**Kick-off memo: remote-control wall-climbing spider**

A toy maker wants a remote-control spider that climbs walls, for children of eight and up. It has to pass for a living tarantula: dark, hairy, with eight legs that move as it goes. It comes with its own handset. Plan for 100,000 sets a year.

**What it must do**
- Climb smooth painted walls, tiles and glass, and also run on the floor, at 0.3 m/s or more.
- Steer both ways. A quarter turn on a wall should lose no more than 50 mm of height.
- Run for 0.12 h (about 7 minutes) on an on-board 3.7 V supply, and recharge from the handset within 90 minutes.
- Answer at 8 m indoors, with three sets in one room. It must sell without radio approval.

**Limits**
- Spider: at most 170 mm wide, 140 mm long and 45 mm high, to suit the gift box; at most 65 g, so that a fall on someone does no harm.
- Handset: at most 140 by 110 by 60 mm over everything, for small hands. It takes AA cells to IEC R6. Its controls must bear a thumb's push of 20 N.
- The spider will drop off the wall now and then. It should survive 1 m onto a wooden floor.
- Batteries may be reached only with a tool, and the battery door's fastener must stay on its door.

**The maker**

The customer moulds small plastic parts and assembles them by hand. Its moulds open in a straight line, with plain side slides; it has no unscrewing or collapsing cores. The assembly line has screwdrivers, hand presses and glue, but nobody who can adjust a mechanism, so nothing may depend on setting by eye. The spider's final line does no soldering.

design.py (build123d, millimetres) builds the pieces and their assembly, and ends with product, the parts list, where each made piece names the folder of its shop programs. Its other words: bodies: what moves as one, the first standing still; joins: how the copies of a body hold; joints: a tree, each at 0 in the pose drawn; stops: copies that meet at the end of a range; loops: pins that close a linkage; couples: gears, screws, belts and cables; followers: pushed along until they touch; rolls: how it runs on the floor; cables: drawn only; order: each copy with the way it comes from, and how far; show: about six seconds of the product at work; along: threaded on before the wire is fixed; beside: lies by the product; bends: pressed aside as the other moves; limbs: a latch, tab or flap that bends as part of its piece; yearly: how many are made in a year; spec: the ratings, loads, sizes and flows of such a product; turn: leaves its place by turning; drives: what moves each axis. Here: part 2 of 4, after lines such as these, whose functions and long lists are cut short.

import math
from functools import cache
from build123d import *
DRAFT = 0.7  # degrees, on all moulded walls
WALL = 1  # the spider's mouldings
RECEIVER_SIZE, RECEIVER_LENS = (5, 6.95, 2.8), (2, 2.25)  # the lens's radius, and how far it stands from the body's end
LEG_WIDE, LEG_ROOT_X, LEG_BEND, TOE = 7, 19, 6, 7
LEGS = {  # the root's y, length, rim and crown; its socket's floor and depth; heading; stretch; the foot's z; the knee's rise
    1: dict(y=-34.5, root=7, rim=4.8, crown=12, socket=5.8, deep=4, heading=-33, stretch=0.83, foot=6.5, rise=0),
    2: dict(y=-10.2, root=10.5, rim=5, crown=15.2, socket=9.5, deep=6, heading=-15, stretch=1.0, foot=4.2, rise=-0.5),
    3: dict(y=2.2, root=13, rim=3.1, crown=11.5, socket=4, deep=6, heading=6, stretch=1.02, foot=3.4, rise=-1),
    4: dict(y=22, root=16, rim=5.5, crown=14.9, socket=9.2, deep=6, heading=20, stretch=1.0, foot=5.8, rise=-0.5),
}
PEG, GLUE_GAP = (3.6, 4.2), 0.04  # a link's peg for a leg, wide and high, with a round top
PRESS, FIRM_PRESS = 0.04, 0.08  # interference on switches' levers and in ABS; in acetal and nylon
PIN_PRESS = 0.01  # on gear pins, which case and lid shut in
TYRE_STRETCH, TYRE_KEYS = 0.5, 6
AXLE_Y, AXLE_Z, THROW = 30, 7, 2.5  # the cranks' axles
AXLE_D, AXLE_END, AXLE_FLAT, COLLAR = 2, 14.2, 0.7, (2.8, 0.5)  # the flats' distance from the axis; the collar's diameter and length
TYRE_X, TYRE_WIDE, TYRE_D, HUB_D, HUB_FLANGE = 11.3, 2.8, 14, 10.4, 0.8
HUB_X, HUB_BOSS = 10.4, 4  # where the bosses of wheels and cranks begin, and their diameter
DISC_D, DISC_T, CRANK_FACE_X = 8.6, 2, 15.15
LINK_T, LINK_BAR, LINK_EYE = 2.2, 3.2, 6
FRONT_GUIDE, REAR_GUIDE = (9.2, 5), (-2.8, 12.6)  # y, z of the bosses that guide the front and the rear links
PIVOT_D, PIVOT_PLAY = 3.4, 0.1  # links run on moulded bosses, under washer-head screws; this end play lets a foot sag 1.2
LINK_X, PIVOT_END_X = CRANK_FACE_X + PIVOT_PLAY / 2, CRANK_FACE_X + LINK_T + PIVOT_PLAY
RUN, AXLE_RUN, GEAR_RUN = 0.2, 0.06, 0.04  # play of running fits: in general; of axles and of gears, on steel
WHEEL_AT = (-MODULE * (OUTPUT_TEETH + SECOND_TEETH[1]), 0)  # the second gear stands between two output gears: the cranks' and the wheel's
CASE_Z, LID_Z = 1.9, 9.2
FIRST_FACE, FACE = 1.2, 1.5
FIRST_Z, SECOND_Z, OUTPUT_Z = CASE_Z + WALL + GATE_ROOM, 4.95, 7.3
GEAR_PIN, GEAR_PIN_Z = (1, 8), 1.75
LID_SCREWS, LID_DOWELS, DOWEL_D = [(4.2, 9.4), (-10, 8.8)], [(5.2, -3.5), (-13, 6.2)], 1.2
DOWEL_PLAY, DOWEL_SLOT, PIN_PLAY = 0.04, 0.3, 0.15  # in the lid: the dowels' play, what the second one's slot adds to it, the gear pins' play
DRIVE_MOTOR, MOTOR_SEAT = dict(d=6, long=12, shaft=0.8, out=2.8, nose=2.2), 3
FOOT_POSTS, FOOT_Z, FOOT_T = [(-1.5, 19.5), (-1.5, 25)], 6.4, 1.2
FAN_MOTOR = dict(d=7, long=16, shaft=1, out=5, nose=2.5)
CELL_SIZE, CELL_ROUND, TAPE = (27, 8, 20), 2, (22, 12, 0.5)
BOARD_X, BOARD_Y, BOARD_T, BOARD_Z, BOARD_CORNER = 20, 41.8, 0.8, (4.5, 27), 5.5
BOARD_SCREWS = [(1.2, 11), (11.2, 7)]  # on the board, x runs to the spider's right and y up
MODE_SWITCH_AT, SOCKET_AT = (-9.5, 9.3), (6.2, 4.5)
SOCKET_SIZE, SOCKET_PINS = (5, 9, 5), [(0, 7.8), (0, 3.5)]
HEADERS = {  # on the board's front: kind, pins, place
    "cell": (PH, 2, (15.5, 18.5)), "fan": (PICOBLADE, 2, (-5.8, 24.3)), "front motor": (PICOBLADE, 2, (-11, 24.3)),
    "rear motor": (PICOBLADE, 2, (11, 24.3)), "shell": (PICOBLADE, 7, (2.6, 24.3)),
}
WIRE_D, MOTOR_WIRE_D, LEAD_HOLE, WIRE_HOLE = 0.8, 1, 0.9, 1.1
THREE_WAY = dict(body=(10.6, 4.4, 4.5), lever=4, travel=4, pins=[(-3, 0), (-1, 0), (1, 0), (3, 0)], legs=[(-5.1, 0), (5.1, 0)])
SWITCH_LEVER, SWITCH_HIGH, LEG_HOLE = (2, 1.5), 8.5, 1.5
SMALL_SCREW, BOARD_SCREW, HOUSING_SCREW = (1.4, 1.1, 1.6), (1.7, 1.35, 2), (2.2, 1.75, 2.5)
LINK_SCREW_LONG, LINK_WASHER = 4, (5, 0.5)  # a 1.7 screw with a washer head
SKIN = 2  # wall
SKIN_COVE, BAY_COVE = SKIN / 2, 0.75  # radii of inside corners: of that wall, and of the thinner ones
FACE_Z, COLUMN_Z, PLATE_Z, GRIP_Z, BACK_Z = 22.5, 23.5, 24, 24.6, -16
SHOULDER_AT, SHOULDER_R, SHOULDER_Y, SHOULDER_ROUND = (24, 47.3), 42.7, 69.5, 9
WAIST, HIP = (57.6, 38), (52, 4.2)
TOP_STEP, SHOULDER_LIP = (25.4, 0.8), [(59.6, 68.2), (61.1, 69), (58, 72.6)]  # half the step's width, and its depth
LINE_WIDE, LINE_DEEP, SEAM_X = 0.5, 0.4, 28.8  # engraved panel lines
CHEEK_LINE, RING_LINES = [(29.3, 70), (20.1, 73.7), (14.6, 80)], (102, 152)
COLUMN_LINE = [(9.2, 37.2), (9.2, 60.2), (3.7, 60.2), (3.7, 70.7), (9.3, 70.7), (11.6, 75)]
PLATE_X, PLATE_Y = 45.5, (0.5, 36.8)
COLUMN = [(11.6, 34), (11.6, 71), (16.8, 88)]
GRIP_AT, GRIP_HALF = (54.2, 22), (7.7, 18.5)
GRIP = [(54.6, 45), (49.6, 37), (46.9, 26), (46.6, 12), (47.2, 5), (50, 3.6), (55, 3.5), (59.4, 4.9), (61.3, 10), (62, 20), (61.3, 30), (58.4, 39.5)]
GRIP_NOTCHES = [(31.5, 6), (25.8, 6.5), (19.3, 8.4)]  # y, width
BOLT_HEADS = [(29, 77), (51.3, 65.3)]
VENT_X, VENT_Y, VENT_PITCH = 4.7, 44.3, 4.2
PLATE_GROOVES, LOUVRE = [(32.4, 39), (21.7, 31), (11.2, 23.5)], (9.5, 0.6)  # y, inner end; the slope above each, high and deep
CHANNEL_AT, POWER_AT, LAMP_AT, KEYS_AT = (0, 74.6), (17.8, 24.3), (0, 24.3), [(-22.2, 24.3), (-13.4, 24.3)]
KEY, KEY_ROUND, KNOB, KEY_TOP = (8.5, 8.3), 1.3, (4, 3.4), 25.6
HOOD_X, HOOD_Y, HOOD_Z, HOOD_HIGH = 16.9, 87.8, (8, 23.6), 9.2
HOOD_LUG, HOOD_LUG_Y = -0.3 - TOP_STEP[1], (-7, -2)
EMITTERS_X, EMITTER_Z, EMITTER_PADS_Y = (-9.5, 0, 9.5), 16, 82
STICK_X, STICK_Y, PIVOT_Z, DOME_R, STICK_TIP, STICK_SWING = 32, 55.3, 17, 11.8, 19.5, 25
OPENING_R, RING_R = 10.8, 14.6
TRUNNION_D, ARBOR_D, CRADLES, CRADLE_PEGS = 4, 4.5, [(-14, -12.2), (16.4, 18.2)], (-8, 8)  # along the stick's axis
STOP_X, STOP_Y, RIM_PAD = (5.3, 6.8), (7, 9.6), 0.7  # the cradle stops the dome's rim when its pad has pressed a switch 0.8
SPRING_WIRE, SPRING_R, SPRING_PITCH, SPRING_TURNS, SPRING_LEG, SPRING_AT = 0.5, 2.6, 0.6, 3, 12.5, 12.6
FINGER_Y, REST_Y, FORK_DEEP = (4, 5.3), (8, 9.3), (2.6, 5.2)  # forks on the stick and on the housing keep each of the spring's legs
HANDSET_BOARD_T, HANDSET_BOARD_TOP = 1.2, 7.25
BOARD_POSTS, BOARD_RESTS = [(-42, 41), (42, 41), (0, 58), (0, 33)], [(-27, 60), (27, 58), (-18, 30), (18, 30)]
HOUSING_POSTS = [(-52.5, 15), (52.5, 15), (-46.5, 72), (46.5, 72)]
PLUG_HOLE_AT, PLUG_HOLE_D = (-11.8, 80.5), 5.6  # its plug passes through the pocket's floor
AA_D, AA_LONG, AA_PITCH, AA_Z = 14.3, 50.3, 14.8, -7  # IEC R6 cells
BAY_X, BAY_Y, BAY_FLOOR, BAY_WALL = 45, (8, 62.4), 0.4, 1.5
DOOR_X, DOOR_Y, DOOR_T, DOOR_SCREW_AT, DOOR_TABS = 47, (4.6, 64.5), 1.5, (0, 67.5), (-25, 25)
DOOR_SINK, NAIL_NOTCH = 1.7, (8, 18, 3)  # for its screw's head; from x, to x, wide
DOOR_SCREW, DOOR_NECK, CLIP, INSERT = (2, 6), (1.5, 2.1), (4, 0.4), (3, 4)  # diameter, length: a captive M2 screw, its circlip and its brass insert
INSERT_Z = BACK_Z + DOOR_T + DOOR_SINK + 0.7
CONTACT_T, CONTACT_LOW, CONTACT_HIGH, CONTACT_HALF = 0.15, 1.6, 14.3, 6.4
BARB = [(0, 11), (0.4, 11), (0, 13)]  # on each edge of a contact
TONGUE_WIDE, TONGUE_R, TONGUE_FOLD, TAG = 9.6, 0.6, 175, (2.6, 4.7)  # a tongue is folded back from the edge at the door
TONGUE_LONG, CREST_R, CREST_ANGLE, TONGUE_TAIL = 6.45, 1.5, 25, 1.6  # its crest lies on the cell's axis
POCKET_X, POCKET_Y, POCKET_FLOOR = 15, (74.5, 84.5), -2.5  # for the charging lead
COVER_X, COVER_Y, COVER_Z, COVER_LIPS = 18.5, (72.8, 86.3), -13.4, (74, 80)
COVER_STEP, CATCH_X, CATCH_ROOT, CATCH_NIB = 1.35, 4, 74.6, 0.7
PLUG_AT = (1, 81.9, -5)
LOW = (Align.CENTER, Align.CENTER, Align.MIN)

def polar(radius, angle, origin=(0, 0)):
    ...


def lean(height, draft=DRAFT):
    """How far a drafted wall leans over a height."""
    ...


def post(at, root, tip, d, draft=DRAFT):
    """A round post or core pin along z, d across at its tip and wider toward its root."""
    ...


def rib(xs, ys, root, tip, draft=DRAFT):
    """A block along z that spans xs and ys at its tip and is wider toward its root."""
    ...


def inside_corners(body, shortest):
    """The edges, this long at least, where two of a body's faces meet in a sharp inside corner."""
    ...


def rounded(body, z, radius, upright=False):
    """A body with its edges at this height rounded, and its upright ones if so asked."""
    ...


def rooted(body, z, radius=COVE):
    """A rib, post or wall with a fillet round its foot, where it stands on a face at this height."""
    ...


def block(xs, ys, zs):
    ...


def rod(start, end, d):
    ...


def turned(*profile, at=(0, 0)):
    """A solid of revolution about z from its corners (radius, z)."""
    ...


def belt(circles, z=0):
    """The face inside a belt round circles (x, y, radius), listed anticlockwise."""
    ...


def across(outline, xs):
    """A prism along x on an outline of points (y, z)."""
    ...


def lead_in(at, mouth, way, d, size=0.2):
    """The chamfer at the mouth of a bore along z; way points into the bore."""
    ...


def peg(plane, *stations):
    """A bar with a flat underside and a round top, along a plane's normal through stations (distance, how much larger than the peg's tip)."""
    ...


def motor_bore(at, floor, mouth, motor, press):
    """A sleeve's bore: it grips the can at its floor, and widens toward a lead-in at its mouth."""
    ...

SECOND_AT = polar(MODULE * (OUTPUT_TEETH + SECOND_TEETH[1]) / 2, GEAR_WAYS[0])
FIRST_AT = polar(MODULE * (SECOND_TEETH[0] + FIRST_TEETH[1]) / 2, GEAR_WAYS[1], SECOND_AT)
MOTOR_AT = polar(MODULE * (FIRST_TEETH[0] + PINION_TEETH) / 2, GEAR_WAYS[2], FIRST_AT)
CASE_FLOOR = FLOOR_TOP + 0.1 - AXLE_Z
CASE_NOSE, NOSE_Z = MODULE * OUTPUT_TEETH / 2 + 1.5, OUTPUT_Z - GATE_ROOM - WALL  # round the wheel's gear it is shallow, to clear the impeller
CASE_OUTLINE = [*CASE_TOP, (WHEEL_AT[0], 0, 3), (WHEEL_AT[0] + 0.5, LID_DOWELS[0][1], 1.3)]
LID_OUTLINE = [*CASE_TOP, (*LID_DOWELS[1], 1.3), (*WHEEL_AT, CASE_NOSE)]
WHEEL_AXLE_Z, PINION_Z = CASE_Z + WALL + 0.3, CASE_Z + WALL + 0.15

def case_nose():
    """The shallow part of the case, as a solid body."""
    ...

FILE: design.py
def make_gearbox_case():
    inside, bore = CASE_Z + WALL, DRIVE_MOTOR["d"]
    hollow = lambda circles: belt([(x, y, r - WALL - 0.1) for x, y, r in circles], LID_Z)
    with BuildPart() as case:
        extrude(belt(CASE_OUTLINE, CASE_Z), LID_Z - CASE_Z, dir=(0, 0, 1), taper=DRAFT)
        add(case_nose())
        extrude(hollow(CASE_OUTLINE), LID_Z - inside, dir=(0, 0, -1), taper=DRAFT, mode=Mode.SUBTRACT)
        extrude(hollow(LID_OUTLINE), LID_Z - NOSE_Z - WALL, dir=(0, 0, -1), taper=DRAFT, mode=Mode.SUBTRACT)
        add(rib((SECOND_AT[0] - 3.3, 3.2), (CASE_FLOOR - 1, CASE_FLOOR + 2), LID_Z, inside), mode=Mode.SUBTRACT)  # the chassis closes it under the gears
        add(block((WHEEL_AT[0] - 2.4, 0), (CASE_FLOOR - 1, CASE_FLOOR + 2), (NOSE_Z + WALL, LID_Z)), mode=Mode.SUBTRACT)
        for at in LID_SCREWS:
            add(post(at, inside, LID_Z, 3.05))
            add(post(at, LID_Z, inside + 1.5, SMALL_SCREW[1] - 0.05), mode=Mode.SUBTRACT)
        for at, root in zip(LID_DOWELS, (inside, NOSE_Z + WALL)):  # dowels locate the lid, and with it the axles
            add(post(at, root, LID_Z, 2.2))
            add(turned((0, LID_Z), (DOWEL_D / 2, LID_Z), (DOWEL_D / 2, LID_Z + WALL - 0.3), (DOWEL_D / 2 - 0.2, LID_Z + WALL - 0.1), (0, LID_Z + WALL - 0.1), at=at))
        # foot, slotted for two screws
        low, thinning = FOOT_Z - AXLE_Z, lean(1.8)
        add(rib((FOOT_POSTS[0][1] - AXLE_Y - 1.9, FOOT_POSTS[1][1] - AXLE_Y + 2), (low + thinning, low + FOOT_T - thinning), CASE_Z, FOOT_POSTS[0][0] - 1.8))
        with BuildSketch(Plane.XZ):
            with Locations(*[(y - AXLE_Y, x - 1.5) for x, y in FOOT_POSTS]):
                SlotCenterToCenter(3, SMALL_SCREW[2], rotation=90)
        extrude(amount=2, both=True, mode=Mode.SUBTRACT)
        # motor sleeve
        add(post(MOTOR_AT, CASE_Z, CASE_Z - 7, bore + 2 * WALL))
        add(motor_bore(MOTOR_AT, CASE_Z, CASE_Z - 7, DRIVE_MOTOR, FIRM_PRESS), mode=Mode.SUBTRACT)
        add(post(MOTOR_AT, CASE_Z, inside, DRIVE_MOTOR["nose"] + 0.1, 0), mode=Mode.SUBTRACT)
        # bearings of the two axles, and seats of the gear pins
        add(post((0, 0), CASE_Z, CASE_Z - 1.6, 3.7))
        add(post((0, 0), inside, 0, AXLE_D + AXLE_RUN, 0), mode=Mode.SUBTRACT)
        add(lead_in((0, 0), inside, -1, AXLE_D + AXLE_RUN), mode=Mode.SUBTRACT)
        add(post(WHEEL_AT, inside, SECOND_Z - 0.2, 4.2))
        add(post(WHEEL_AT, SECOND_Z, inside, AXLE_D + AXLE_RUN, 0), mode=Mode.SUBTRACT)
        add(lead_in(WHEEL_AT, SECOND_Z - 0.2, -1, AXLE_D + AXLE_RUN), mode=Mode.SUBTRACT)
        add(post(FIRST_AT, inside, FIRST_Z - 0.1, 2.6, 0))
        add(post(SECOND_AT, inside, SECOND_Z - 0.1, 3.6) - post(FIRST_AT, inside, SECOND_Z, 12.9, 0))  # crescent under the second gear
        for at in (FIRST_AT, SECOND_AT):
            add(post(at, CASE_Z, GEAR_PIN_Z - WALL, 2.6))
            add(post(at, FIRST_Z, GEAR_PIN_Z, GEAR_PIN[0] - PIN_PRESS, 0), mode=Mode.SUBTRACT)
    return case.part


def make_gearbox_lid():
    """A round hole and a slot set it on the case's two dowels."""
    (x0, y0), (x1, y1) = LID_DOWELS
    with BuildPart() as lid:
        with BuildSketch():
            add(belt([(x, y, r - lean(LID_Z - CASE_Z)) for x, y, r in LID_OUTLINE]))
            with Locations((0, CASE_FLOOR + lean(LID_Z))):
                Rectangle(60, 30, align=(Align.CENTER, Align.MIN), mode=Mode.INTERSECT)
            for places, d in (([(0, 0), WHEEL_AT], AXLE_D + AXLE_RUN), (LID_SCREWS, SMALL_SCREW[2]), (LID_DOWELS[:1], DOWEL_D + DOWEL_PLAY)):
                with Locations(*places):
                    Circle(d / 2, mode=Mode.SUBTRACT)
            with Locations(LID_DOWELS[1]):
                SlotCenterToCenter(DOWEL_SLOT, DOWEL_D + DOWEL_PLAY, rotation=math.degrees(math.atan2(y1 - y0, x1 - x0)), mode=Mode.SUBTRACT)
        extrude(amount=WALL)
        add([lead_in(at, 0, 1, AXLE_D + AXLE_RUN, 0.1) for at in ((0, 0), WHEEL_AT)], mode=Mode.SUBTRACT)
        boss_end = SECOND_Z + FACE + 0.3 - LID_Z
        add(post(FIRST_AT, 0, boss_end, 3.1))  # keeps the first gear down
        for at, mouth in ((FIRST_AT, boss_end), (SECOND_AT, 0)):  # blind seats shut the pins in
            add(post(at, mouth, GEAR_PIN_Z + GEAR_PIN[1] + 0.1 - LID_Z, GEAR_PIN[0] + PIN_PLAY, 0), mode=Mode.SUBTRACT)
            add(lead_in(at, mouth, 1, GEAR_PIN[0] + PIN_PLAY, 0.1), mode=Mode.SUBTRACT)
    return lid.part


def axle_profile(start):
    """Corners (radius, z) of an axle with its collar for the output gear."""
    r, collar, under = AXLE_D / 2, COLLAR[0] / 2, OUTPUT_Z - COLLAR[1]
    return [(0, start), (r - 0.2, start), (r, start + 0.2), (r, under), (collar, under), (collar, OUTPUT_Z), (r, OUTPUT_Z), (r, AXLE_END - 0.2), (r - 0.2, AXLE_END), (0, AXLE_END)]


def axle_flats(*sides):
    """What is taken off an axle's ends, toward +y."""
    return [block((-2, 2), (AXLE_FLAT, 2), (side * HUB_X, side * (AXLE_END + 1))) for side in sides]


def make_axle():
    """Knurled under its gear; the flats set its two cranks opposite each other."""
    with BuildPart() as axle:
        add(turned(*axle_profile(-AXLE_END)))
        add(axle_flats(1, -1), mode=Mode.SUBTRACT)
    return axle.part


def make_wheel_axle():
    with BuildPart() as axle:  # knurled under its gear
        add(turned(*axle_profile(WHEEL_AXLE_Z)))
        add(axle_flats(1), mode=Mode.SUBTRACT)
    return axle.part


def tyre_keys(play=0):
    """The keys on the hub's rim, or the grooves for them in the tyre."""
    with BuildSketch() as keys:
        with PolarLocations(HUB_D / 2 - 0.3, TYRE_KEYS, 180 / TYRE_KEYS):
            Rectangle(1.4 + 2 * play, 1.2)
    return keys.sketch


def axle_seat(face_x):
    """The blind, flatted bore of a wheel or crank whose outer face, at this x, is z = 0; the flat lies toward -y."""
    mouth, bore = face_x - HUB_X, AXLE_D - FIRM_PRESS
    return [post((0, 0), mouth, face_x - AXLE_END, bore, 0) & block((-2, 2), (-AXLE_FLAT, 2), (0, mouth)), lead_in((0, 0), mouth, -1, bore)]


WHEEL_FACE_X = TYRE_X + TYRE_WIDE + HUB_FLANGE


def make_wheel_hub():
    with BuildPart() as hub:
        Cylinder(HUB_D / 2 + 0.6, HUB_FLANGE, align=LOW)
        add(post((0, 0), HUB_FLANGE, WHEEL_FACE_X - HUB_X, HUB_BOSS))
        extrude(tyre_keys().moved(Pos(0, 0, HUB_FLANGE)), TYRE_WIDE - 0.3)
        rim = [(HUB_D / 2 - 1.05, 0), (HUB_D / 2, 0), (HUB_D / 2, TYRE_WIDE - 0.3), (HUB_D / 2 - 0.2, TYRE_WIDE), (HUB_D / 2 - 1, TYRE_WIDE)]
        add(turned(*[(r, HUB_FLANGE + z) for r, z in rim]))
        add(axle_seat(WHEEL_FACE_X), mode=Mode.SUBTRACT)
    return hub.part


def make_crank_disc():
    """Its outer face is z = 0; the boss for a link stands at +x."""
    with BuildPart() as disc:
        Cylinder(DISC_D / 2, DISC_T, align=LOW)
        chamfer(disc.faces().sort_by(Axis.Z)[-1].edges(), 0.3)  # clears the skirt
        add(post((0, 0), DISC_T, CRANK_FACE_X - HUB_X, HUB_BOSS))
        add(post((THROW, 0), 0, CRANK_FACE_X - PIVOT_END_X, PIVOT_D, 0))
        chamfer(disc.faces().sort_by(Axis.Z)[0].edges(), 0.15)
        add(post((THROW, 0), -3, DISC_T, BOARD_SCREW[1], 0), mode=Mode.SUBTRACT)
        add(axle_seat(CRANK_FACE_X), mode=Mode.SUBTRACT)
    return disc.part


def make_tyre():
    with BuildPart() as tyre:
        Cylinder(TYRE_D / 2, TYRE_WIDE, align=LOW)
        fillet(tyre.edges().filter_by(GeomType.CIRCLE), 0.5)
        Hole((HUB_D - TYRE_STRETCH) / 2)  # stretched on, it grows by as much as its own give and the bearings' play let the chassis sink
        extrude(tyre_keys(-0.1), TYRE_WIDE, mode=Mode.SUBTRACT)
    return tyre.part


def link_outline(axle_y, guide, numbers, knee):
    """A bar with its crank eye at the origin, a slot for its guide and a pad under each peg."""
    slot, hole = (guide[0] - axle_y, guide[1] - AXLE_Z), PIVOT_D + PIVOT_PLAY
    near, far = ((LEGS[n]["y"] - axle_y, LEGS[n]["socket"] - AXLE_Z + PEG[1] / 2) for n in numbers)
    bend = (knee, slot[1])
    with BuildSketch() as outline:
        Circle(LINK_EYE / 2)
        for a, b, wide in (((0, 0), bend, LINK_BAR), (bend, slot, LINK_BAR), ((0, 0), near, PEG[1]), (far, slot, PEG[1])):
            add(belt([(*a, wide / 2), (*b, wide / 2)]))
        with Locations(near, far):
            RectangleRounded(PEG[0] + 0.8, PEG[1] + 0.4, 0.3)
        with Locations(slot):
            SlotCenterToCenter(2 * THROW + 0.4, LINK_EYE)
            SlotCenterToCenter(2 * THROW + 0.4, hole, mode=Mode.SUBTRACT)
        Circle(hole / 2, mode=Mode.SUBTRACT)
    return outline.sketch


LINK_PLANS = {"front": (-AXLE_Y, FRONT_GUIDE, (1, 3), 10), "rear": (AXLE_Y, REAR_GUIDE, (4, 2), -8)}  # axle, guide, legs, where the bar bends


def link(end, right=False):
    """A flat link with its inner face on z = 0 and a peg for each of its two legs."""
    axle_y, _, numbers, _ = LINK_PLANS[end]
    with BuildPart() as bar:
        extrude(link_outline(*LINK_PLANS[end]), LINK_T, dir=(0, 0, 1))
        for sizes in (LEGS[n] for n in numbers):
            tip = LEG_ROOT_X + sizes["deep"] - LINK_X
            add(peg(Plane((sizes["y"] - axle_y, sizes["socket"] - AXLE_Z, 0)), (LINK_T, lean(tip - LINK_T)), (tip - 0.4, 0), (tip, -0.4)))
        if right:
            mirror(about=Plane.XY, mode=Mode.REPLACE)
    return bar.part


def make_left_front_link():
    return link("front")


def make_left_rear_link():
    return link("rear")


def make_right_front_link():
    return link("front", right=True)


def make_right_rear_link():
    return link("rear", right=True)


# The spider's board, and bought parts


def shifted(at, pins, d=LEAD_HOLE):
    return [(at[0] + x, at[1] + y, d) for x, y in pins]


def switch_holes(at, switch):
    return shifted(at, switch["pins"]) + shifted(at, switch["legs"], LEG_HOLE)


def pin_row(kind, count):
    return [((k - (count - 1) / 2) * kind["pitch"], 0) for k in range(count)]


def header_pins(name):
    """Where a header's pins stand on the board."""
    kind, count, at = HEADERS[name]
    return [(at[0] + x, at[1] + y) for x, y in pin_row(kind, count)]


def board_holes():
    """(x, y, diameter) of the holes for the parts that are drawn as pieces and for the screws."""
    headers = [(*pin, kind["hole"]) for name, (kind, _, _) in HEADERS.items() for pin in header_pins(name)]
    return [*switch_holes(MODE_SWITCH_AT, THREE_WAY), *shifted(SOCKET_AT, SOCKET_PINS), *headers, *shifted((0, 0), BOARD_SCREWS, SMALL_SCREW[2])]


BOARD_OUTLINE = [(-BOARD_X, BOARD_Z[0]), (BOARD_X, BOARD_Z[0]), (BOARD_X, BOARD_Z[1] - BOARD_CORNER), (BOARD_X - BOARD_CORNER, BOARD_Z[1]), (BOARD_CORNER - BOARD_X, BOARD_Z[1]), (-BOARD_X, BOARD_Z[1] - BOARD_CORNER)]


def bare_board(outline, holes, thick):
    with BuildPart() as board:
        with BuildSketch():
            Polygon(*outline, align=None)
            for x, y, d in holes:
                with Locations((x, y)):
                    Circle(d / 2, mode=Mode.SUBTRACT)
        extrude(amount=thick)
    return board.part


def make_spider_board():
    return bare_board(BOARD_OUTLINE, board_holes(), BOARD_T)


def make_cell_tape():
    with BuildPart() as tape:
        with BuildSketch():
            RectangleRounded(TAPE[0], TAPE[1], 1)
        extrude(amount=TAPE[2])
    return tape.part


def make_lithium_cell():
    with BuildPart() as cell:
        Box(*CELL_SIZE, align=(Align.CENTER, Align.MAX, Align.MIN))
        fillet(cell.edges().filter_by(Axis.X), CELL_ROUND)
        fillet(cell.faces().sort_by(Axis.X)[0].edges(), 0.8)
    return cell.part


def motor_can(motor):
    with BuildPart() as can:
        Cylinder(motor["d"] / 2, motor["long"], align=(Align.CENTER, Align.CENTER, Align.MAX))
        fillet(can.faces().sort_by(Axis.Z)[-1].edges(), 0.4)
        Cylinder(motor["nose"] / 2, 0.5, align=LOW)
        add(post((0, 0), 1, 2 - motor["long"], motor["shaft"] + 0.06, 0), mode=Mode.SUBTRACT)
    return can.part


def motor_shaft(motor):
    with BuildPart() as shaft:
        add(post((0, 0), 3 - motor["long"], motor["out"], motor["shaft"], 0))
        chamfer(shaft.faces().sort_by(Axis.Z)[-1].edges(), 0.1)
    return shaft.part


def make_drive_motor():
    return motor_can(DRIVE_MOTOR)


def make_drive_motor_shaft():
    return motor_shaft(DRIVE_MOTOR)


def make_fan_motor():
    return motor_can(FAN_MOTOR)


def make_fan_motor_shaft():
    return motor_shaft(FAN_MOTOR)


def make_gear_pin():
    with BuildPart() as pin:
        Cylinder(GEAR_PIN[0] / 2, GEAR_PIN[1], align=LOW)
        chamfer(pin.edges().filter_by(GeomType.CIRCLE), 0.1)
    return pin.part


def tapping_screw(d, long):
    """A pan-head screw for plastics; its head bears on z = 0."""
    with BuildPart() as screw:
        add(turned((0, -long), (0.1 * d, -long), (d / 2, 0.8 * d - long), (d / 2, 0), (0.95 * d, 0), (0.95 * d, 0.48 * d), (0.66 * d, 0.83 * d), (0, 0.83 * d)))
        with Locations((0, 0, 0.83 * d)):
            for turn in (0, 90):
                Box(d, 0.22 * d, 0.8 * d, rotation=(0, 0, turn), mode=Mode.SUBTRACT)
    return screw.part


def make_short_screw():
    return tapping_screw(SMALL_SCREW[0], 4)


def make_long_screw():
    return tapping_screw(SMALL_SCREW[0], 5)


def make_link_screw():
    with BuildPart() as screw:
        add(tapping_screw(BOARD_SCREW[0], LINK_SCREW_LONG))
        Cylinder(LINK_WASHER[0] / 2, LINK_WASHER[1], align=LOW)
    return screw.part


def lamp(d, high, leads):
    """A leaded lamp with its flange on z = 0."""
    with BuildPart() as led:
        Cylinder(d / 2, high, align=LOW)
        fillet(led.faces().sort_by(Axis.Z)[-1].edges(), d / 2 - 0.1)
        Cylinder(d / 2 + 0.4, 1, align=LOW)
        for x in (-1.27, 1.27):
            add([block((x - 0.25, x + 0.25), ys, zs) for ys, zs in leads])
    return led.part


def make_eye():
    return lamp(3, 5.2, [((-0.25, 0.25), (-1.6, 0))])


def make_receiver():
    """Its face is z = 0, its lens looks along z, and its leads, cut short, point along y."""
    (wide, long, thick), (radius, end) = RECEIVER_SIZE, RECEIVER_LENS
    with BuildPart() as receiver:
        add(block((-wide / 2, wide / 2), (-end, long - end), (-thick, 0)))
        Sphere(radius)
        with Locations((0, long - end + 1, 1.1 - thick)):
            with GridLocations(2.54, 0, 3, 1):
                Box(0.5, 2, 0.5)
    return receiver.part


def plug_body(kind, count, play):
    """A plug's housing with its keying rib, larger by this play."""
    x, y = (count - 1) * kind["pitch"] / 2 + kind["ends"] / 2 - 0.6 + play, kind["deep"] / 2 - 0.6 + play
    return [block((-x, x), (-y, y), (1.2, kind["mated"])), block((-0.4 - play, 0.4 + play), (0, kind["deep"] / 2), (2, kind["mated"]))]


def header(name):
    kind, count, _ = HEADERS[name]
    with BuildPart() as socket:
        Box((count - 1) * kind["pitch"] + kind["ends"], kind["deep"], kind["high"], align=LOW)
        add(plug_body(kind, count, 0), mode=Mode.SUBTRACT)
        with Locations(*pin_row(kind, count)):
            Cylinder(kind["hole"] / 2 - 0.08, BOARD_T + 1.2, align=(Align.CENTER, Align.CENTER, Align.MAX))
    return socket.part


def plug(name):
    kind, count, _ = HEADERS[name]
    with BuildPart() as housing:
        add(plug_body(kind, count, PRESS / 2))
        add(block([side * ((count - 1) * kind["pitch"] + kind["ends"]) / 2 for side in (1, -1)], (0.6 - kind["deep"] / 2, kind["deep"] / 2 - 0.6), (kind["mated"] - 0.7, kind["mated"])))  # to pull it by
    return housing.part


def make_cell_socket():
    return header("cell")


def make_cell_plug():
    return plug("cell")


def make_motor_socket():
    return header("fan")


def make_motor_plug():
    return plug("fan")


def make_shell_socket():
    return header("shell")


def make_shell_plug():
    return plug("shell")


def make_charge_socket():
    with BuildPart() as socket:
        Box(*SOCKET_SIZE, align=(Align.CENTER, Align.MIN, Align.MIN))
        add(rod((0, 0, 2.5), (0, 7, 2.5), 2.7), mode=Mode.SUBTRACT)
        add(rod((0, 0.8, 2.5), (0, 7, 2.5), 0.7))
        for x, y in SOCKET_PINS:
            add(block((x - 0.3, x + 0.3), (y - 0.15, y + 0.15), (-BOARD_T - 1, 0)))
    return socket.part


def switch_frame(switch, turn):
    """From a slide switch's middle, with its lever along z; turn 90 lays the lever toward -y."""
    return Location((0, 0, switch["body"][1 if turn else 2] / 2), (turn, 0, 0))


def switch_body(switch, turn=0):
    with BuildPart() as body:
        with Locations(switch_frame(switch, turn)):
            Box(*switch["body"])
            with Locations((0, 0, switch["body"][2] / 2)):
                Box(SWITCH_LEVER[0] + switch["travel"], SWITCH_LEVER[1] + 0.2, 2, mode=Mode.SUBTRACT)
        for places, (wide, deep) in ((switch["pins"], (0.3, 0.2)), (switch["legs"], (0.15, 0.55))):
            for x, y in places:
                add(block((x - wide, x + wide), (y - deep, y + deep), (-2.2, 0)))
    return body.part


def switch_lever(switch, turn=0):
    with BuildPart() as lever:
        with Locations(switch_frame(switch, turn) * Pos(0, 0, switch["body"][2] / 2 - 0.95)):
            Box(*SWITCH_LEVER, switch["lever"] + 0.95, align=LOW)
    return lever.part


def make_mode_switch():
    return switch_body(THREE_WAY, 90)


def make_mode_lever():
    return switch_lever(THREE_WAY, 90)


# Handset


def both_sides(half):
    """A symmetric outline from its right half, listed upward."""
    return [*half, *((-x, y) for x, y in reversed(half))]


def slab(outline, root, tip, draft=DRAFT):
    """A drafted prism on an outline of points."""
    return Solid.extrude_taper(Face(Wire.make_polygon([(x, y, root) for x, y in outline])), (0, 0, tip - root), draft)


def upper_outline(inset):
    radius, top = SHOULDER_R - inset, SHOULDER_AT[1] + SHOULDER_R - inset
    y = SHOULDER_Y - inset / 3
    corner = (SHOULDER_AT[0] + math.sqrt(radius**2 - (y - SHOULDER_AT[1]) ** 2), y)
    with BuildSketch() as outline:
        with BuildLine():
            Polyline(*both_sides([(HIP[0] - inset, HIP[1] + inset), (WAIST[0] - inset, WAIST[1]), corner])[3:], (HIP[0] - inset, HIP[1] + inset), (WAIST[0] - inset, WAIST[1]), corner)
            for side in (1, -1):
                RadiusArc((side * corner[0], y), (side * SHOULDER_AT[0], top), -side * radius)
            Line((SHOULDER_AT[0], top), (-SHOULDER_AT[0], top))
        make_face()
    return outline.face()


def plate_outline(inset):
    x, (low, high) = PLATE_X, PLATE_Y
    return belt([(x - 4, low + 4, 4 - inset), (x - 7, high - 7, 7 - inset), (7 - x, high - 7, 7 - inset), (4 - x, low + 4, 4 - inset)])


def grip_outline(inset, z=0, narrow=0):
    """The right grip's outline; toward its crown it narrows faster than it shortens."""
    across, along = 1 - (inset + narrow) / GRIP_HALF[0], 1 - (inset + narrow / 2) / GRIP_HALF[1]
    points = [(GRIP_AT[0] + (x - GRIP_AT[0]) * across, GRIP_AT[1] + (y - GRIP_AT[1]) * along, z) for x, y in GRIP]
    steps = [math.dist(a, b) for a, b in zip(GRIP, GRIP[1:] + GRIP)]
    tip = points[0]
    ends = [(tip[0] - 0.3, tip[1], z), *points[1:], (tip[0] + 0.3, tip[1], z)]
    return Wire([Edge.make_spline(ends, parameters=[sum(steps[:k]) for k in range(len(ends))]), Edge.make_line(ends[-1], ends[0])])


def grips(inset, top):
    way = math.copysign(1, top)
    crown = 6.5 - inset
    start = top - way * 6.5
    flank = inset + lean(start, 1.2)
    side = Solid.make_loft([grip_outline(inset), grip_outline(flank, start)], ruled=True)
    cap = Solid.make_loft([grip_outline(flank, start + way * crown * rise, (6.4 - flank) * narrow) for rise, narrow in ((0, 0), (0.35, 0.07), (0.65, 0.24), (0.87, 0.5), (1, 0.85))])
    return [side, cap, side.mirror(Plane.YZ), cap.mirror(Plane.YZ)]


def top_step(inset):
    """The outline of what the step between the shoulders takes off."""
    x, y = TOP_STEP[0] + 0.4 * inset, SHOULDER_AT[1] + SHOULDER_R - inset - TOP_STEP[1]
    return both_sides([(x, y), (x + 6, y + 6)])


def step_cut(inset, way):
    """That step, drafted like the wall; way is 1 for the front housing and -1 for the rear."""
    return Solid.extrude(Face(Wire.make_polygon([(x, y, 0) for x, y in top_step(inset)])), (0, -lean(25), way * 25))


def seam_outline(inset):
    with BuildSketch() as outline:
        add([upper_outline(inset), plate_outline(inset), Face(grip_outline(inset)), Face(grip_outline(inset)).mirror(Plane.YZ)])
        Polygon(*top_step(inset), align=None, mode=Mode.SUBTRACT)
    return outline.sketch


def shoulder_lips(top):
    return [slab([(side * x, y) for x, y in SHOULDER_LIP[::side]], 0, top) for side in (1, -1)]


def shoulder_rounds(inset):
    """What the round along the top and the shoulders takes off."""
    centre, radius = (SHOULDER_R - SHOULDER_ROUND, FACE_Z - SHOULDER_ROUND), SHOULDER_ROUND - inset + 0.05
    on = lambda r, z: (SHOULDER_AT[0], SHOULDER_AT[1] + r, z)
    arc = [on(*polar(radius, angle, centre)) for angle in (0, 45, 90)]
    section = Face(Wire([Edge.make_three_point_arc(*arc), *Wire.make_polygon([arc[2], on(centre[0], 30), on(50, 30), on(50, centre[1]), arc[0]], close=False).edges()]))
    shoulder = Solid.revolve(section, 85, Axis((*SHOULDER_AT, 0), (0, 0, -1)))
    return [shoulder, shoulder.mirror(Plane.YZ), Solid.extrude(section, (-2 * SHOULDER_AT[0], 0, 0))]


@cache
def front_form(inset, cove=0):
    """The front housing's cheeks, column, plate and grips, so far inside the outer face; inside, column and plate have rounded edges."""
    with BuildPart() as form:
        extrude(upper_outline(inset), FACE_Z - inset, dir=(0, 0, 1), taper=DRAFT)
        add(shoulder_rounds(inset), mode=Mode.SUBTRACT)
        add(step_cut(inset, 1), mode=Mode.SUBTRACT)
        for side in (1, -1):
            # the bevel down each side, and the valley beside the column
            corners = [[(side * (x - 1.15 * inset + dx), y, FACE_Z - 0.65 * inset + dz) for dx, dz in ((-6.1, 2), (2, -9), (2, 2))] for x, y in ((56.9, 30), (61.5, 80))]
            add(Solid.make_loft([Wire.make_polygon(c) for c in corners], ruled=True), mode=Mode.SUBTRACT)
            valley = [Wire.make_circle(r + inset, Plane((side * x, y, z), x_dir=(0, 0, 1), z_dir=(0, 1, 0))) for x, y, z, r in ((12, 32, 25.5, 5), (12, 67, 25.5, 5), (15, 93, 24.5, 12))]
            add(Solid.make_loft(valley, ruled=True), mode=Mode.SUBTRACT)
        column = [(x - inset, y + inset * (0, 0.15, 0.3)[k] - inset * (k == 0) * 3) for k, (x, y) in enumerate(COLUMN)]
        for top, outline in ((COLUMN_Z, Face(Wire.make_polygon(both_sides(column)))), (PLATE_Z, plate_outline(inset))):
            raised = Solid.extrude_taper(outline, (0, 0, top - inset), DRAFT)
            add(rounded(raised, top - inset, cove) if cove else raised)
        add(grips(inset, GRIP_Z))
    return form.part


def stick_frames():
    """Each stick's frame: x along its axis, toward the spring, and z along the stick."""
    return [Location((-STICK_X, STICK_Y, PIVOT_Z), (0, 0, 180)), Location((STICK_X, STICK_Y, PIVOT_Z), (0, 0, -90))]


def lens(at, long, wide, high):
    """A spindle along x that stands so high out of a face."""
    with BuildPart() as spindle:
        with BuildSketch():
            with BuildLine():
                ThreePointArc((-long / 2, 0), (0, wide / 2), (long / 2, 0))
                Line((-long / 2, 0), (long / 2, 0))
            make_face()
        revolve(axis=Axis.X)
    return spindle.part.moved(Location((at[0], at[1], at[2] + high - math.copysign(wide / 2, high))))

def stick_ring(inset=0):
    """Half a section through the ring round the right stick."""
    on = lambda r, z: (STICK_X + r, STICK_Y, FACE_Z + z)
    foot, crown = on(RING_R + 0.3 - inset, -0.6), on(RING_R - 2.6, 2 - inset)
    rest = Wire.make_polygon([crown, on(OPENING_R - 1, 2 - inset), on(OPENING_R - 1, -0.6), foot], close=False)
    return Face(Wire([Edge.make_three_point_arc(foot, on(RING_R - 0.75 - 0.7 * inset, 1.2 - 0.7 * inset), crown), *rest.edges()]))


def panel_line(path):
    """An engraved line along a path, as a prism through the front's upper faces."""
    return Solid.extrude(Face(path.offset_2d(LINE_WIDE / 2)).moved(Pos(0, 0, 12)), (0, 0, 15))


def cheek_lines():
    """The seam over the right shoulder, and the curved line from its stick to the column."""
    seam = Wire([Edge.make_line((SEAM_X, CHEEK_LINE[0][1] - 1), (SEAM_X, 92))])
    lines = [panel_line(path) & front_form(0) for path in (seam, Wire([Edge.make_three_point_arc(*CHEEK_LINE)]))]
    return [(line - front_form(LINE_DEEP)) - slab(both_sides([(x + 0.3, y) for x, y in COLUMN]), 0, 30, 0.1) for line in lines]


@cache
def front_skin():
    """The front housing's outside, with its reliefs."""
    plate, upright = PLATE_Z + 0.6, Axis((STICK_X, STICK_Y, 0), (0, 0, 1))
    mirrored = lambda shapes: [*shapes, *(shape.mirror(Plane.YZ) for shape in shapes)]
    with BuildPart() as skin:
        add(front_form(0))
        add(mirrored(cheek_lines()), mode=Mode.SUBTRACT)
        add(shoulder_lips(FACE_Z - SHOULDER_ROUND))
        # the plate: louvres at its sides, a raised shield, and a ramp at its foot
        for y, x in PLATE_GROOVES[1:]:
            louvre = [(y, PLATE_Z - LOUVRE[1]), (y + LOUVRE[0], PLATE_Z), (y, PLATE_Z)]
            add(mirrored([across(louvre, (x - 2, PLATE_X + 0.4))]), mode=Mode.SUBTRACT)
        add(slab(both_sides([(14.3, 1), (39, 33), (36, 35.8)]), PLATE_Z - LOUVRE[1] - 0.1, plate, 10))
        add(slab(both_sides([(14.5, 0), (14.1, 1.6)]), 0, plate))
        add(slab(both_sides([(14.1, 0.4), (8.3, 18.5)]), PLATE_Z, plate + 1.5, 10) & across([(0, PLATE_Z), (18, PLATE_Z), (18, plate), (0, plate + 1.2)], (-20, 20)))
        # the column: it dips toward the plate, and has panel lines and a sloping recess
        add(across([(PLATE_Y[1], COLUMN_Z - 0.8), (VENT_Y - 2, COLUMN_Z), (PLATE_Y[1], COLUMN_Z)], (-COLUMN[0][0] - 0.3, COLUMN[0][0] + 0.3)), mode=Mode.SUBTRACT)
        floor = across([(PLATE_Y[1], COLUMN_Z - 0.8 - LINE_DEEP), (VENT_Y - 2, COLUMN_Z - LINE_DEEP), (80, COLUMN_Z - LINE_DEEP), (80, 30), (PLATE_Y[1], 30)], (-20, 20))
        add(mirrored([panel_line(Wire.make_polygon(COLUMN_LINE, close=False)) & floor]), mode=Mode.SUBTRACT)
        add(across([(62, COLUMN_Z), (69.6, COLUMN_Z - 1), (69.7, COLUMN_Z)], (-2.2, 2.2)), mode=Mode.SUBTRACT)
        # the rings round the sticks, each crossed by two lines
        ring = Solid.revolve(stick_ring(), 360, upright)
        for angle in RING_LINES:
            ring -= Solid.revolve((stick_ring(-0.2) - stick_ring(LINE_DEEP)).face(), 2.2, upright).rotate(upright, angle)
        add(mirrored([ring]))
        for side in (1, -1):
            for x, y in BOLT_HEADS:
                add(post((side * x, y), FACE_Z + 0.1, FACE_Z - 0.5, 8.9, 5), mode=Mode.SUBTRACT)
                add(post((side * x, y), FACE_Z - 1.6, FACE_Z + 1.4, 7.6, 3))
                add(slab([polar(2.9, 60 * k + 30, (side * x, y)) for k in range(6)], FACE_Z + 1.4, FACE_Z, 3), mode=Mode.SUBTRACT)
            add(post((side * 43, 40.6), FACE_Z, FACE_Z - 0.6, 2.2, 15), mode=Mode.SUBTRACT)
            add(lens((side * 30.5, 35.6, PLATE_Z), 17.5, 5, 1.9) & block((-60, 60), (0, 60), (FACE_Z - 0.5, 30)))
            for y, wide in GRIP_NOTCHES:
                add(lens((side * GRIP_AT[0], y, GRIP_Z), wide + 3, 3.6, -0.8), mode=Mode.SUBTRACT)
            for y, x in PLATE_GROOVES:
                add(block((side * x, side * (PLATE_X + 0.4)), (y - 0.4, y + 0.4), (PLATE_Z - LOUVRE[1] - 0.2, plate)), mode=Mode.SUBTRACT)
            add(block((side * 7.6, side * 10.8), (64.4, 68.2), (COLUMN_Z, COLUMN_Z + 0.4)))
        add(vents(0.5, COLUMN_Z, COLUMN_Z + 0.3))  # a bead round each vent
    return skin.part


def vents(more, root, tip):
    return [rib((x - 2.9 - more, x + 2.9 + more), (y - 0.6 - more, y + 0.6 + more), root, tip) for x in (VENT_X, -VENT_X) for y in (VENT_Y + k * VENT_PITCH for k in range(4))]


def front_openings():
    """The holes for sticks and lamp, the vents, and the slots for switches and keys."""
    slots = [rib((x - 4.3, x + 4.3), (y - 2, y + 2), 30, 19) for x, y in (CHANNEL_AT, POWER_AT)]
    (left, y), (right, _) = KEYS_AT
    with BuildSketch(Plane.XY.offset(20)) as key_hole:
        with Locations(((left + right) / 2, y)):
            RectangleRounded(right - left + KEY[0] + 0.5, KEY[1] + 0.5, KEY_ROUND + 0.25)
    keys = Solid.extrude_taper(key_hole.sketch.face(), (0, 0, 10), -DRAFT)
    sticks = [post((side * STICK_X, STICK_Y), 30, FACE_Z - 0.7, 2 * OPENING_R + 0.1, 1.5) for side in (1, -1)]
    return [*sticks, *vents(0, 30, 20), *slots, keys, post(LAMP_AT, 30, 20, 5.2)]


def hood_notch():
    """The notch in the housing's top: shallow beside the column, deeper under it."""
    return [block((-HOOD_X - 0.15, HOOD_X + 0.15), (HOOD_Y - back, 100), (0, top)) for back, top in ((0.12, 30), (0.4 + TOP_STEP[1], HOOD_Z[0] + 4.5))]


def spring_fork(side, ys, root, deep):
    """A fork, in a stick's frame, that hangs over one leg of its spring and bears on it."""
    x = SPRING_AT + SPRING_TURNS * SPRING_PITCH * (side > 0) + side * sum(ys) / 2 * SPRING_PITCH / (2 * math.pi * SPRING_R)
    seat, half = SPRING_WIRE / 2 - SPRING_R, SPRING_WIRE + lean(deep, 3) + 0.95
    slot = rib((x - SPRING_WIRE, x + SPRING_WIRE), (side * (ys[0] - 1), side * (ys[1] + 1)), seat - deep - 0.1, seat, 3)
    return rib((x - half, x + half), [side * y for y in ys], root, seat - deep) - slot


@cache
def front_room():
    """The room in the front housing, less the bosses and ribs that stand in it."""
    ceiling = FACE_Z - SKIN
    with BuildPart() as room:
        add(front_form(SKIN, SKIN_COVE))
        extrude(seam_outline(SKIN / 2), 1.7, dir=(0, 0, 1))  # rebate for the rear housing's lip
        for frame in stick_frames():
            with Locations(frame):
                Sphere(DOME_R + 0.4, arc_size1=0, align=LOW)
            for a, b in CRADLES:  # pads that trap the trunnions
                add(rib((a + 0.2, b + 0.4) if a > 0 else (a - 0.4, b - 0.2), (-1.5, 1.5), 5, TRUNNION_D / 2 + 0.15).moved(frame), mode=Mode.SUBTRACT)
            for side in (1, -1):
                add(rooted(spring_fork(side, REST_Y, ceiling - PIVOT_Z, FORK_DEEP[1]), ceiling - PIVOT_Z).moved(frame), mode=Mode.SUBTRACT)
        for at in HOUSING_POSTS:
            root = GRIP_Z - SKIN if at[1] < WAIST[1] else ceiling
            add(rooted(post(at, root, 0, 4.4), root, SKIN_COVE), mode=Mode.SUBTRACT)
            add(post(at, 0, 8, HOUSING_SCREW[1] - 0.1))
    return room.part


def make_handset_front():
    with BuildPart() as front:
        add(front_skin())
        add(front_room(), mode=Mode.SUBTRACT)
        add([*front_openings(), *hood_notch()], mode=Mode.SUBTRACT)
    return front.part


@cache
def rear_form(inset):
    with BuildPart() as form:
        extrude(upper_outline(inset), -BACK_Z - inset, dir=(0, 0, -1), taper=DRAFT)
        fillet(form.faces().sort_by(Axis.Z)[0].edges().filter_by_position(Axis.Y, HIP[1] + 5, 100), 6 - inset)
        add(step_cut(inset, -1), mode=Mode.SUBTRACT)
        extrude(plate_outline(inset), -BACK_Z - inset, dir=(0, 0, -1), taper=DRAFT)
        add(grips(inset, BACK_Z + 0.4))
    return form.part


def cell_x(k):
    return (k - 2.5) * AA_PITCH


def door_outline(gap):
    with BuildSketch() as outline:
        with Locations((0, sum(DOOR_Y) / 2 + gap / 2)):
            RectangleRounded(2 * (DOOR_X - gap), DOOR_Y[1] - DOOR_Y[0] - 3 * gap, 2)
        with Locations((DOOR_SCREW_AT[0], DOOR_SCREW_AT[1] - 2)):
            SlotCenterToCenter(4, 8.2 - 2 * gap, rotation=90)
    return outline.sketch


@cache
def rear_hollows():
    """What opens to the back: the battery bay with its contact slots, the lead's pocket and the screw wells."""
    ledge = BACK_Z + DOOR_T
    with BuildPart() as hollows:
        add(rounded(rib((-BAY_X, BAY_X), BAY_Y, ledge, BAY_FLOOR), BAY_FLOOR, BAY_COVE))
        for k in range(5):  # ribs between the cells
            x = cell_x(k + 0.5)
            add(rooted(rib((x - 0.6, x + 0.6), (BAY_Y[0] + 6, BAY_Y[1] - 6), BAY_FLOOR, BAY_FLOOR - 4), BAY_FLOOR, BAY_COVE), mode=Mode.SUBTRACT)
        for y, way, places in ((BAY_Y[0], 1, (-3, -1, 1, 3)), (BAY_Y[1], -1, (-3, -2, 0, 2, 3))):
            for x in (k * AA_PITCH for k in places):  # tee ribs hold the contacts' edges
                add(rib((x - 0.6, x + 0.6), (y - way, y + way * 1.2), BAY_FLOOR, ledge + 0.4), mode=Mode.SUBTRACT)
                add(rib((x - 2.2, x + 2.2), (y + way * 0.9, y + way * 1.9), BAY_FLOOR, ledge + 4), mode=Mode.SUBTRACT)
        extrude(door_outline(0).moved(Pos(0, 0, BACK_Z - 1)), DOOR_T + 1, dir=(0, 0, 1))
        add(post(DOOR_SCREW_AT, ledge, ledge + DOOR_SINK, 7.2, 0))
        add(post(DOOR_SCREW_AT, ledge, INSERT_Z, CLIP[0] + 0.5, 0))
        add(post(DOOR_SCREW_AT, ledge, INSERT_Z + INSERT[1], INSERT[0] - PRESS, 0))
        add(post(DOOR_SCREW_AT, ledge, INSERT_Z + INSERT[1] + 1, DOOR_SCREW[0] + 0.2, 0))
        add(rib(NAIL_NOTCH[:2], (DOOR_Y[1] - 1, DOOR_Y[1] + NAIL_NOTCH[2] - 1), BACK_Z - 1, ledge, 20))
        for x in DOOR_TABS:  # room for the tabs to swing in
            add(block((x - 4.2, x + 4.2), (DOOR_Y[0], BAY_Y[0]), (ledge, ledge + 1.6 + BAY_COVE)))
        for k in (0, 5):  # slots for the solder tags
            add(block((cell_x(k) - 1.6, cell_x(k) + 1.6), (BAY_Y[1] - 1, BAY_Y[1]), (BAY_FLOOR - BAY_COVE, BAY_FLOOR + BAY_WALL)))
        add(rounded(rib((-POCKET_X, POCKET_X), POCKET_Y, COVER_Z, POCKET_FLOOR), POCKET_FLOOR, BAY_COVE, upright=True))
        add(rooted(rib((-6, 2), (PLUG_AT[1] - 3.7, PLUG_AT[1] - 2.6), POCKET_FLOOR, PLUG_AT[2] - 1.5), POCKET_FLOOR, BAY_COVE), mode=Mode.SUBTRACT)
        add(post(PLUG_HOLE_AT, POCKET_FLOOR - BAY_COVE, POCKET_FLOOR + BAY_WALL, PLUG_HOLE_D, 0))
        add(block((-COVER_X, COVER_X), (COVER_Y[0], 95), (BACK_Z - 1, COVER_Z)))
        for side in (1, -1):
            for y in COVER_LIPS:
                add(block((side * (COVER_X - 2), side * COVER_X), (y, y + 3.5), (BACK_Z - 1, BACK_Z + COVER_STEP - 0.15)), mode=Mode.SUBTRACT)
        for at in HOUSING_POSTS:
            add(post(at, BACK_Z - 1, -SKIN, 4.8))
            add(post(at, -SKIN, 0, HOUSING_SCREW[2], 0))
    return hollows.part


@cache
def rear_room():
    """The room in the rear housing, round the bay, the pocket and the bosses."""
    ledge, floor = BACK_Z + DOOR_T, BAY_FLOOR + BAY_WALL
    with BuildPart() as room:
        add(rear_form(SKIN))
        add(rooted(block((-DOOR_X - 1.2, DOOR_X + 1.2), (1, DOOR_Y[1] + 1.2), (BACK_Z + SKIN, ledge + 1.6)), BACK_Z + SKIN, BAY_COVE), mode=Mode.SUBTRACT)
        fillet(room.edges().filter_by_position(Axis.Z, ledge + 1.5, ledge + 1.7).sort_by(Axis.Y)[0], SKIN_COVE)
        add(rooted(block((-COVER_X - 1.5, COVER_X + 1.5), (COVER_Y[0] - 1.5, 95), (BACK_Z + SKIN, COVER_Z + 1.6)), BACK_Z + SKIN, BAY_COVE), mode=Mode.SUBTRACT)
        add(post(DOOR_SCREW_AT, BACK_Z, ledge + DOOR_SINK + 1.4, 10.2, 0), mode=Mode.SUBTRACT)
        add(block((0, NAIL_NOTCH[1] + 2), (DOOR_Y[1], DOOR_Y[1] + NAIL_NOTCH[2] + 1), (BACK_Z, ledge + 1.6)), mode=Mode.SUBTRACT)
        add(rear_bosses(), mode=Mode.SUBTRACT)
        for x in DOOR_TABS:  # the core reaches through to form what the tabs and the cover hook under
            add(block((x - 4.2, x + 4.2), (DOOR_Y[0] - 1.8, DOOR_Y[0] + 0.2), (ledge, ledge + 1.6 + SKIN_COVE)))
        for side in (1, -1):
            for y in COVER_LIPS:
                add(block((side * (COVER_X - 2), side * COVER_X), (y, y + 3.5), (BACK_Z + COVER_STEP - 0.15, COVER_Z + 1.6 + BAY_COVE)))
    return room.part


@cache
def rear_bosses():
    """The walls round the bay and the pocket, and the posts for screws and board."""
    floor, under = BAY_FLOOR + BAY_WALL, HANDSET_BOARD_TOP - HANDSET_BOARD_T
    bay_foot, pocket_foot = BACK_Z + DOOR_T + 1.6, COVER_Z + 1.6
    with BuildPart() as bosses:
        bay = rib((-BAY_X - BAY_WALL, BAY_X + BAY_WALL), (BAY_Y[0] - BAY_WALL, BAY_Y[1] + BAY_WALL), bay_foot, floor)
        add(rooted(rounded(bay, floor, SKIN), bay_foot, BAY_COVE))
        pocket = rib((-POCKET_X - 1.3, POCKET_X + 1.3), (POCKET_Y[0] - 1.3, POCKET_Y[1] + 1.3), pocket_foot, POCKET_FLOOR + BAY_WALL)
        add(rooted(rounded(pocket, POCKET_FLOOR + BAY_WALL, BAY_WALL, upright=True), pocket_foot, BAY_COVE))
        add(post(DOOR_SCREW_AT, BACK_Z + 1, INSERT_Z + INSERT[1] + 2.2, 2 * INSERT[0]))
        for at in HOUSING_POSTS:
            add(rooted(post(at, BACK_Z + SKIN, 0, 7.4), BACK_Z + SKIN, BAY_COVE))
        for at in BOARD_POSTS:
            add(rooted(post(at, floor, under, 3.8), floor))
            add(post(at, under, floor - 0.3, BOARD_SCREW[1], 0), mode=Mode.SUBTRACT)
        for at in BOARD_RESTS:
            add(rooted(post(at, floor, under, 2.2), floor))
    return bosses.part


def rear_lip():
    with BuildPart() as lip:
        extrude(seam_outline(SKIN / 2 + 0.1), 1.5, dir=(0, 0, 1))
        extrude(seam_outline(SKIN), 1.5, dir=(0, 0, 1), mode=Mode.SUBTRACT)
        add(block((-HOOD_X - 0.2, HOOD_X + 0.2), (80, 95), (0, 2)), mode=Mode.SUBTRACT)
    return lip.part


def rear_reliefs():
    """The foot, and the lips at the shoulders."""
    return [slab(both_sides([(14.5, 0), (14.1, 1.6)]), 0, BACK_Z), *shoulder_lips(BACK_Z + 6)]


def make_handset_rear():
    with BuildPart() as rear:
        add(rear_form(0))
        add(rear_reliefs())
        add(rear_room(), mode=Mode.SUBTRACT)
        add(rear_bosses() & block((-70, 70), (0, 100), (0, 20)))
        add(rear_lip())
        add(rear_hollows(), mode=Mode.SUBTRACT)
    return rear.part


def nail_rebate():
    """Room for a fingernail under the door's edge."""
    return block(NAIL_NOTCH[:2], (DOOR_Y[1] - 1.6, DOOR_Y[1] + 1), (DOOR_T - 0.6, DOOR_T))


def make_battery_door():
    with BuildPart() as door:
        extrude(door_outline(0.2), DOOR_T, dir=(0, 0, 1))
        for x in DOOR_TABS:
            add(block((x - 4, x + 4), (DOOR_Y[0] - 1.4, DOOR_Y[0] + 0.5), (DOOR_T + 0.1, DOOR_T + 1.1)))
            add(block((x - 4, x + 4), (DOOR_Y[0] + 0.4, DOOR_Y[0] + 1.5), (DOOR_T, DOOR_T + 1.1)))
        add(post(DOOR_SCREW_AT, DOOR_T, DOOR_T + DOOR_SINK, 6.4, 5))
        add(post(DOOR_SCREW_AT, 0, DOOR_SINK, 2 * DOOR_SCREW[0] + 0.4, 0), mode=Mode.SUBTRACT)
        add(post(DOOR_SCREW_AT, 0, DOOR_T + DOOR_SINK, DOOR_SCREW[0] + 0.4, 0), mode=Mode.SUBTRACT)
        add(nail_rebate(), mode=Mode.SUBTRACT)
    return door.part


def make_lead_cover():
    with BuildPart() as cover:
        thick = COVER_Z - BACK_Z - 0.1
        add(block((0.2 - COVER_X, COVER_X - 0.2), COVER_Y, (COVER_STEP, thick)))
        add(block((2.25 - COVER_X, COVER_X - 2.25), COVER_Y, (0, COVER_STEP)))
        for side in (1, -1):
            add(block((side * CATCH_X, side * (CATCH_X + 1)), (CATCH_ROOT, COVER_Y[1]), (0, thick)), mode=Mode.SUBTRACT)
            for k in range(3):  # thumb grip
                add(block((side * 7, side * 14), (77 + 2 * k, 78 + 2 * k), (0, 0.4)), mode=Mode.SUBTRACT)
        # a springy tongue, whose nib clicks behind the pocket's edge: a detent, which a thumb slides open
        add(block((-CATCH_X, CATCH_X), (CATCH_ROOT, COVER_Y[1]), (0, COVER_STEP)), mode=Mode.SUBTRACT)
        with BuildSketch(Plane.YZ):
            with Locations((POCKET_Y[1] + 0.1, thick)):
                Polygon((-2.2, 0), (0, 0), (-0.6, CATCH_NIB), (-0.9, CATCH_NIB), align=None)
        extrude(amount=CATCH_X, both=True)
    return cover.part


def contact_plan(bridge):
    """Half the plate's width, and where its tongues stand."""
    return (CONTACT_HALF + AA_PITCH / 2, (-AA_PITCH / 2, AA_PITCH / 2)) if bridge else (CONTACT_HALF, (0,))


def tongue_section():
    """The side view (y, z) of a tongue: a fold, an arm, a crest and a tail."""
    fold = (TONGUE_R + CONTACT_T, TONGUE_R + CONTACT_T)
    leaves = 270 - TONGUE_FOLD
    crest = polar(TONGUE_R - CREST_R, leaves, polar(TONGUE_LONG, leaves - 90, fold))
    ends = leaves - CREST_ANGLE
    with BuildSketch() as section:
        with BuildLine():
            tips = []
            for t in (0, CONTACT_T):
                r, big = TONGUE_R + t, CREST_R + t
                tips.append(polar(TONGUE_TAIL, ends - 90, polar(big, ends, crest)))
                Line((CONTACT_LOW, CONTACT_T - t), polar(r, 270, fold))
                ThreePointArc(polar(r, 270, fold), polar(r, 180, fold), polar(r, leaves, fold))
                Line(polar(r, leaves, fold), polar(big, leaves, crest))
                RadiusArc(polar(big, leaves, crest), polar(big, ends, crest), big)
                Line(polar(big, ends, crest), tips[-1])
            Line(*tips)
            Line((CONTACT_LOW, 0), (CONTACT_LOW, CONTACT_T))
        make_face()
    return section.sketch


def contact(bridge):
    """A plate with a folded tongue for each cell; y = 0 lies at the door."""
    half, tongues = contact_plan(bridge)
    with BuildPart() as plate:
        with BuildSketch():
            with Locations((0, CONTACT_LOW)):
                Rectangle(2 * half, CONTACT_HIGH - CONTACT_LOW, align=(Align.CENTER, Align.MIN))
            for side in (1, -1):  # barbs bite into the ribs
                Polygon(*[(side * (half + x), y) for x, y in BARB[::side]], align=None)
            if not bridge:
                with Locations((0, CONTACT_HIGH)):
                    Rectangle(*TAG, align=(Align.CENTER, Align.MIN))
                with Locations((0, CONTACT_HIGH + TAG[1] - 1.3)):
                    Circle(0.6, mode=Mode.SUBTRACT)
        extrude(amount=CONTACT_T)
        for x in tongues:
            extrude(Plane.YZ.offset(x) * tongue_section(), TONGUE_WIDE / 2, both=True)
    return plate.part


def make_bridge_contact():
    return contact(True)


def make_end_contact():
    return contact(False)


def make_emitter_hood():
    """An open box round the emitters; z points up, and y to the back."""
    front, back = -HOOD_Z[1], -HOOD_Z[0]
    with BuildPart() as hood:
        add(slab([(-HOOD_X, front), (HOOD_X, front), (HOOD_X, back), (-HOOD_X, back)], 0, HOOD_HIGH + 1))
        well = rib((1.5 - HOOD_X, HOOD_X - 1.5), (front + 1.5, back - 1.5), HOOD_HIGH + 1, 1.6)
        add(rounded(well, 1.6, BAY_COVE, upright=True), mode=Mode.SUBTRACT)
        add(rod((0, front - 5, HOOD_HIGH - 52), (0, back + 5, HOOD_HIGH - 49.5), 100), mode=Mode.INTERSECT)
        add(block((-HOOD_X, HOOD_X), (back - 0.5, -0.1), (0, 2.1 - TOP_STEP[1])))  # apron that closes the notch
        fillet(inside_corners(hood.part, HOOD_X), BAY_COVE)
        for side in (1, -1):  # lugs that hook under the housing's top
            add(rooted(block((side * (HOOD_X - 1.5), side * HOOD_X), HOOD_LUG_Y, (HOOD_LUG - 1.4, 0)), 0, BAY_COVE) & block((-HOOD_X, HOOD_X), (front, 0), (-5, 0)))
            add(block((side * HOOD_X, side * (HOOD_X + 2.5)), HOOD_LUG_Y, (HOOD_LUG - 1.4, HOOD_LUG)))
        for x in EMITTERS_X:
            add(post((x, -EMITTER_Z), 0, 1.6, 5.2, 0), mode=Mode.SUBTRACT)
    return hood.part


def make_stick():
    """A fluted stick on a dome; it swings on its trunnions about x."""
    with BuildPart() as stick:
        Sphere(DOME_R, arc_size1=0, align=LOW, rotation=(0, 0, 45))
        with BuildSketch(Plane.XY.offset(DOME_R - 1)):
            Circle(2.7)
            with PolarLocations(2.6, 8):
                Rectangle(1.1, 1.1)
        extrude(amount=STICK_TIP - DOME_R, taper=1.5)
        add(post((0, 0), STICK_TIP - 1, STICK_TIP, 3.8, 25))
        add(rod((CRADLES[0][0] - 0.3, 0, 0), (CRADLES[1][1] + 0.3, 0, 0), TRUNNION_D))
        add(rod((CRADLES[0][1] + RUN, 0, 0), (CRADLES[1][0] - RUN, 0, 0), ARBOR_D))
        add(rod((DOME_R - 2, 0, 0), (SPRING_AT - 0.5, 0, 0), 2 * SPRING_R + 0.6))  # collar beside the spring
        for side in (1, -1):  # a finger forks over each leg of the spring, and a pad under the rim presses each switch
            fork = spring_fork(side, FINGER_Y, 0, FORK_DEEP[0])
            add(fork)
            for tip in (1.2, -1.6):
                add(rib((9, fork.bounding_box().max.X - 0.1), [side * y for y in FINGER_Y], 0, tip))
            add(block((-1.5, 1.5), (side * (DOME_R - 1.3), side * (DOME_R - 0.1)), (-RIM_PAD, 0)))
        Sphere(DOME_R - 1.3, arc_size1=0, align=LOW, rotation=(0, 0, 45), mode=Mode.SUBTRACT)
        Cylinder(DOME_R - 1.3, 3, align=(Align.CENTER, Align.CENTER, Align.MAX), rotation=(0, 0, 45), mode=Mode.SUBTRACT)
        add(post((0, 0), DOME_R - 2, STICK_TIP - 2, 2.2), mode=Mode.SUBTRACT)
    return stick.part
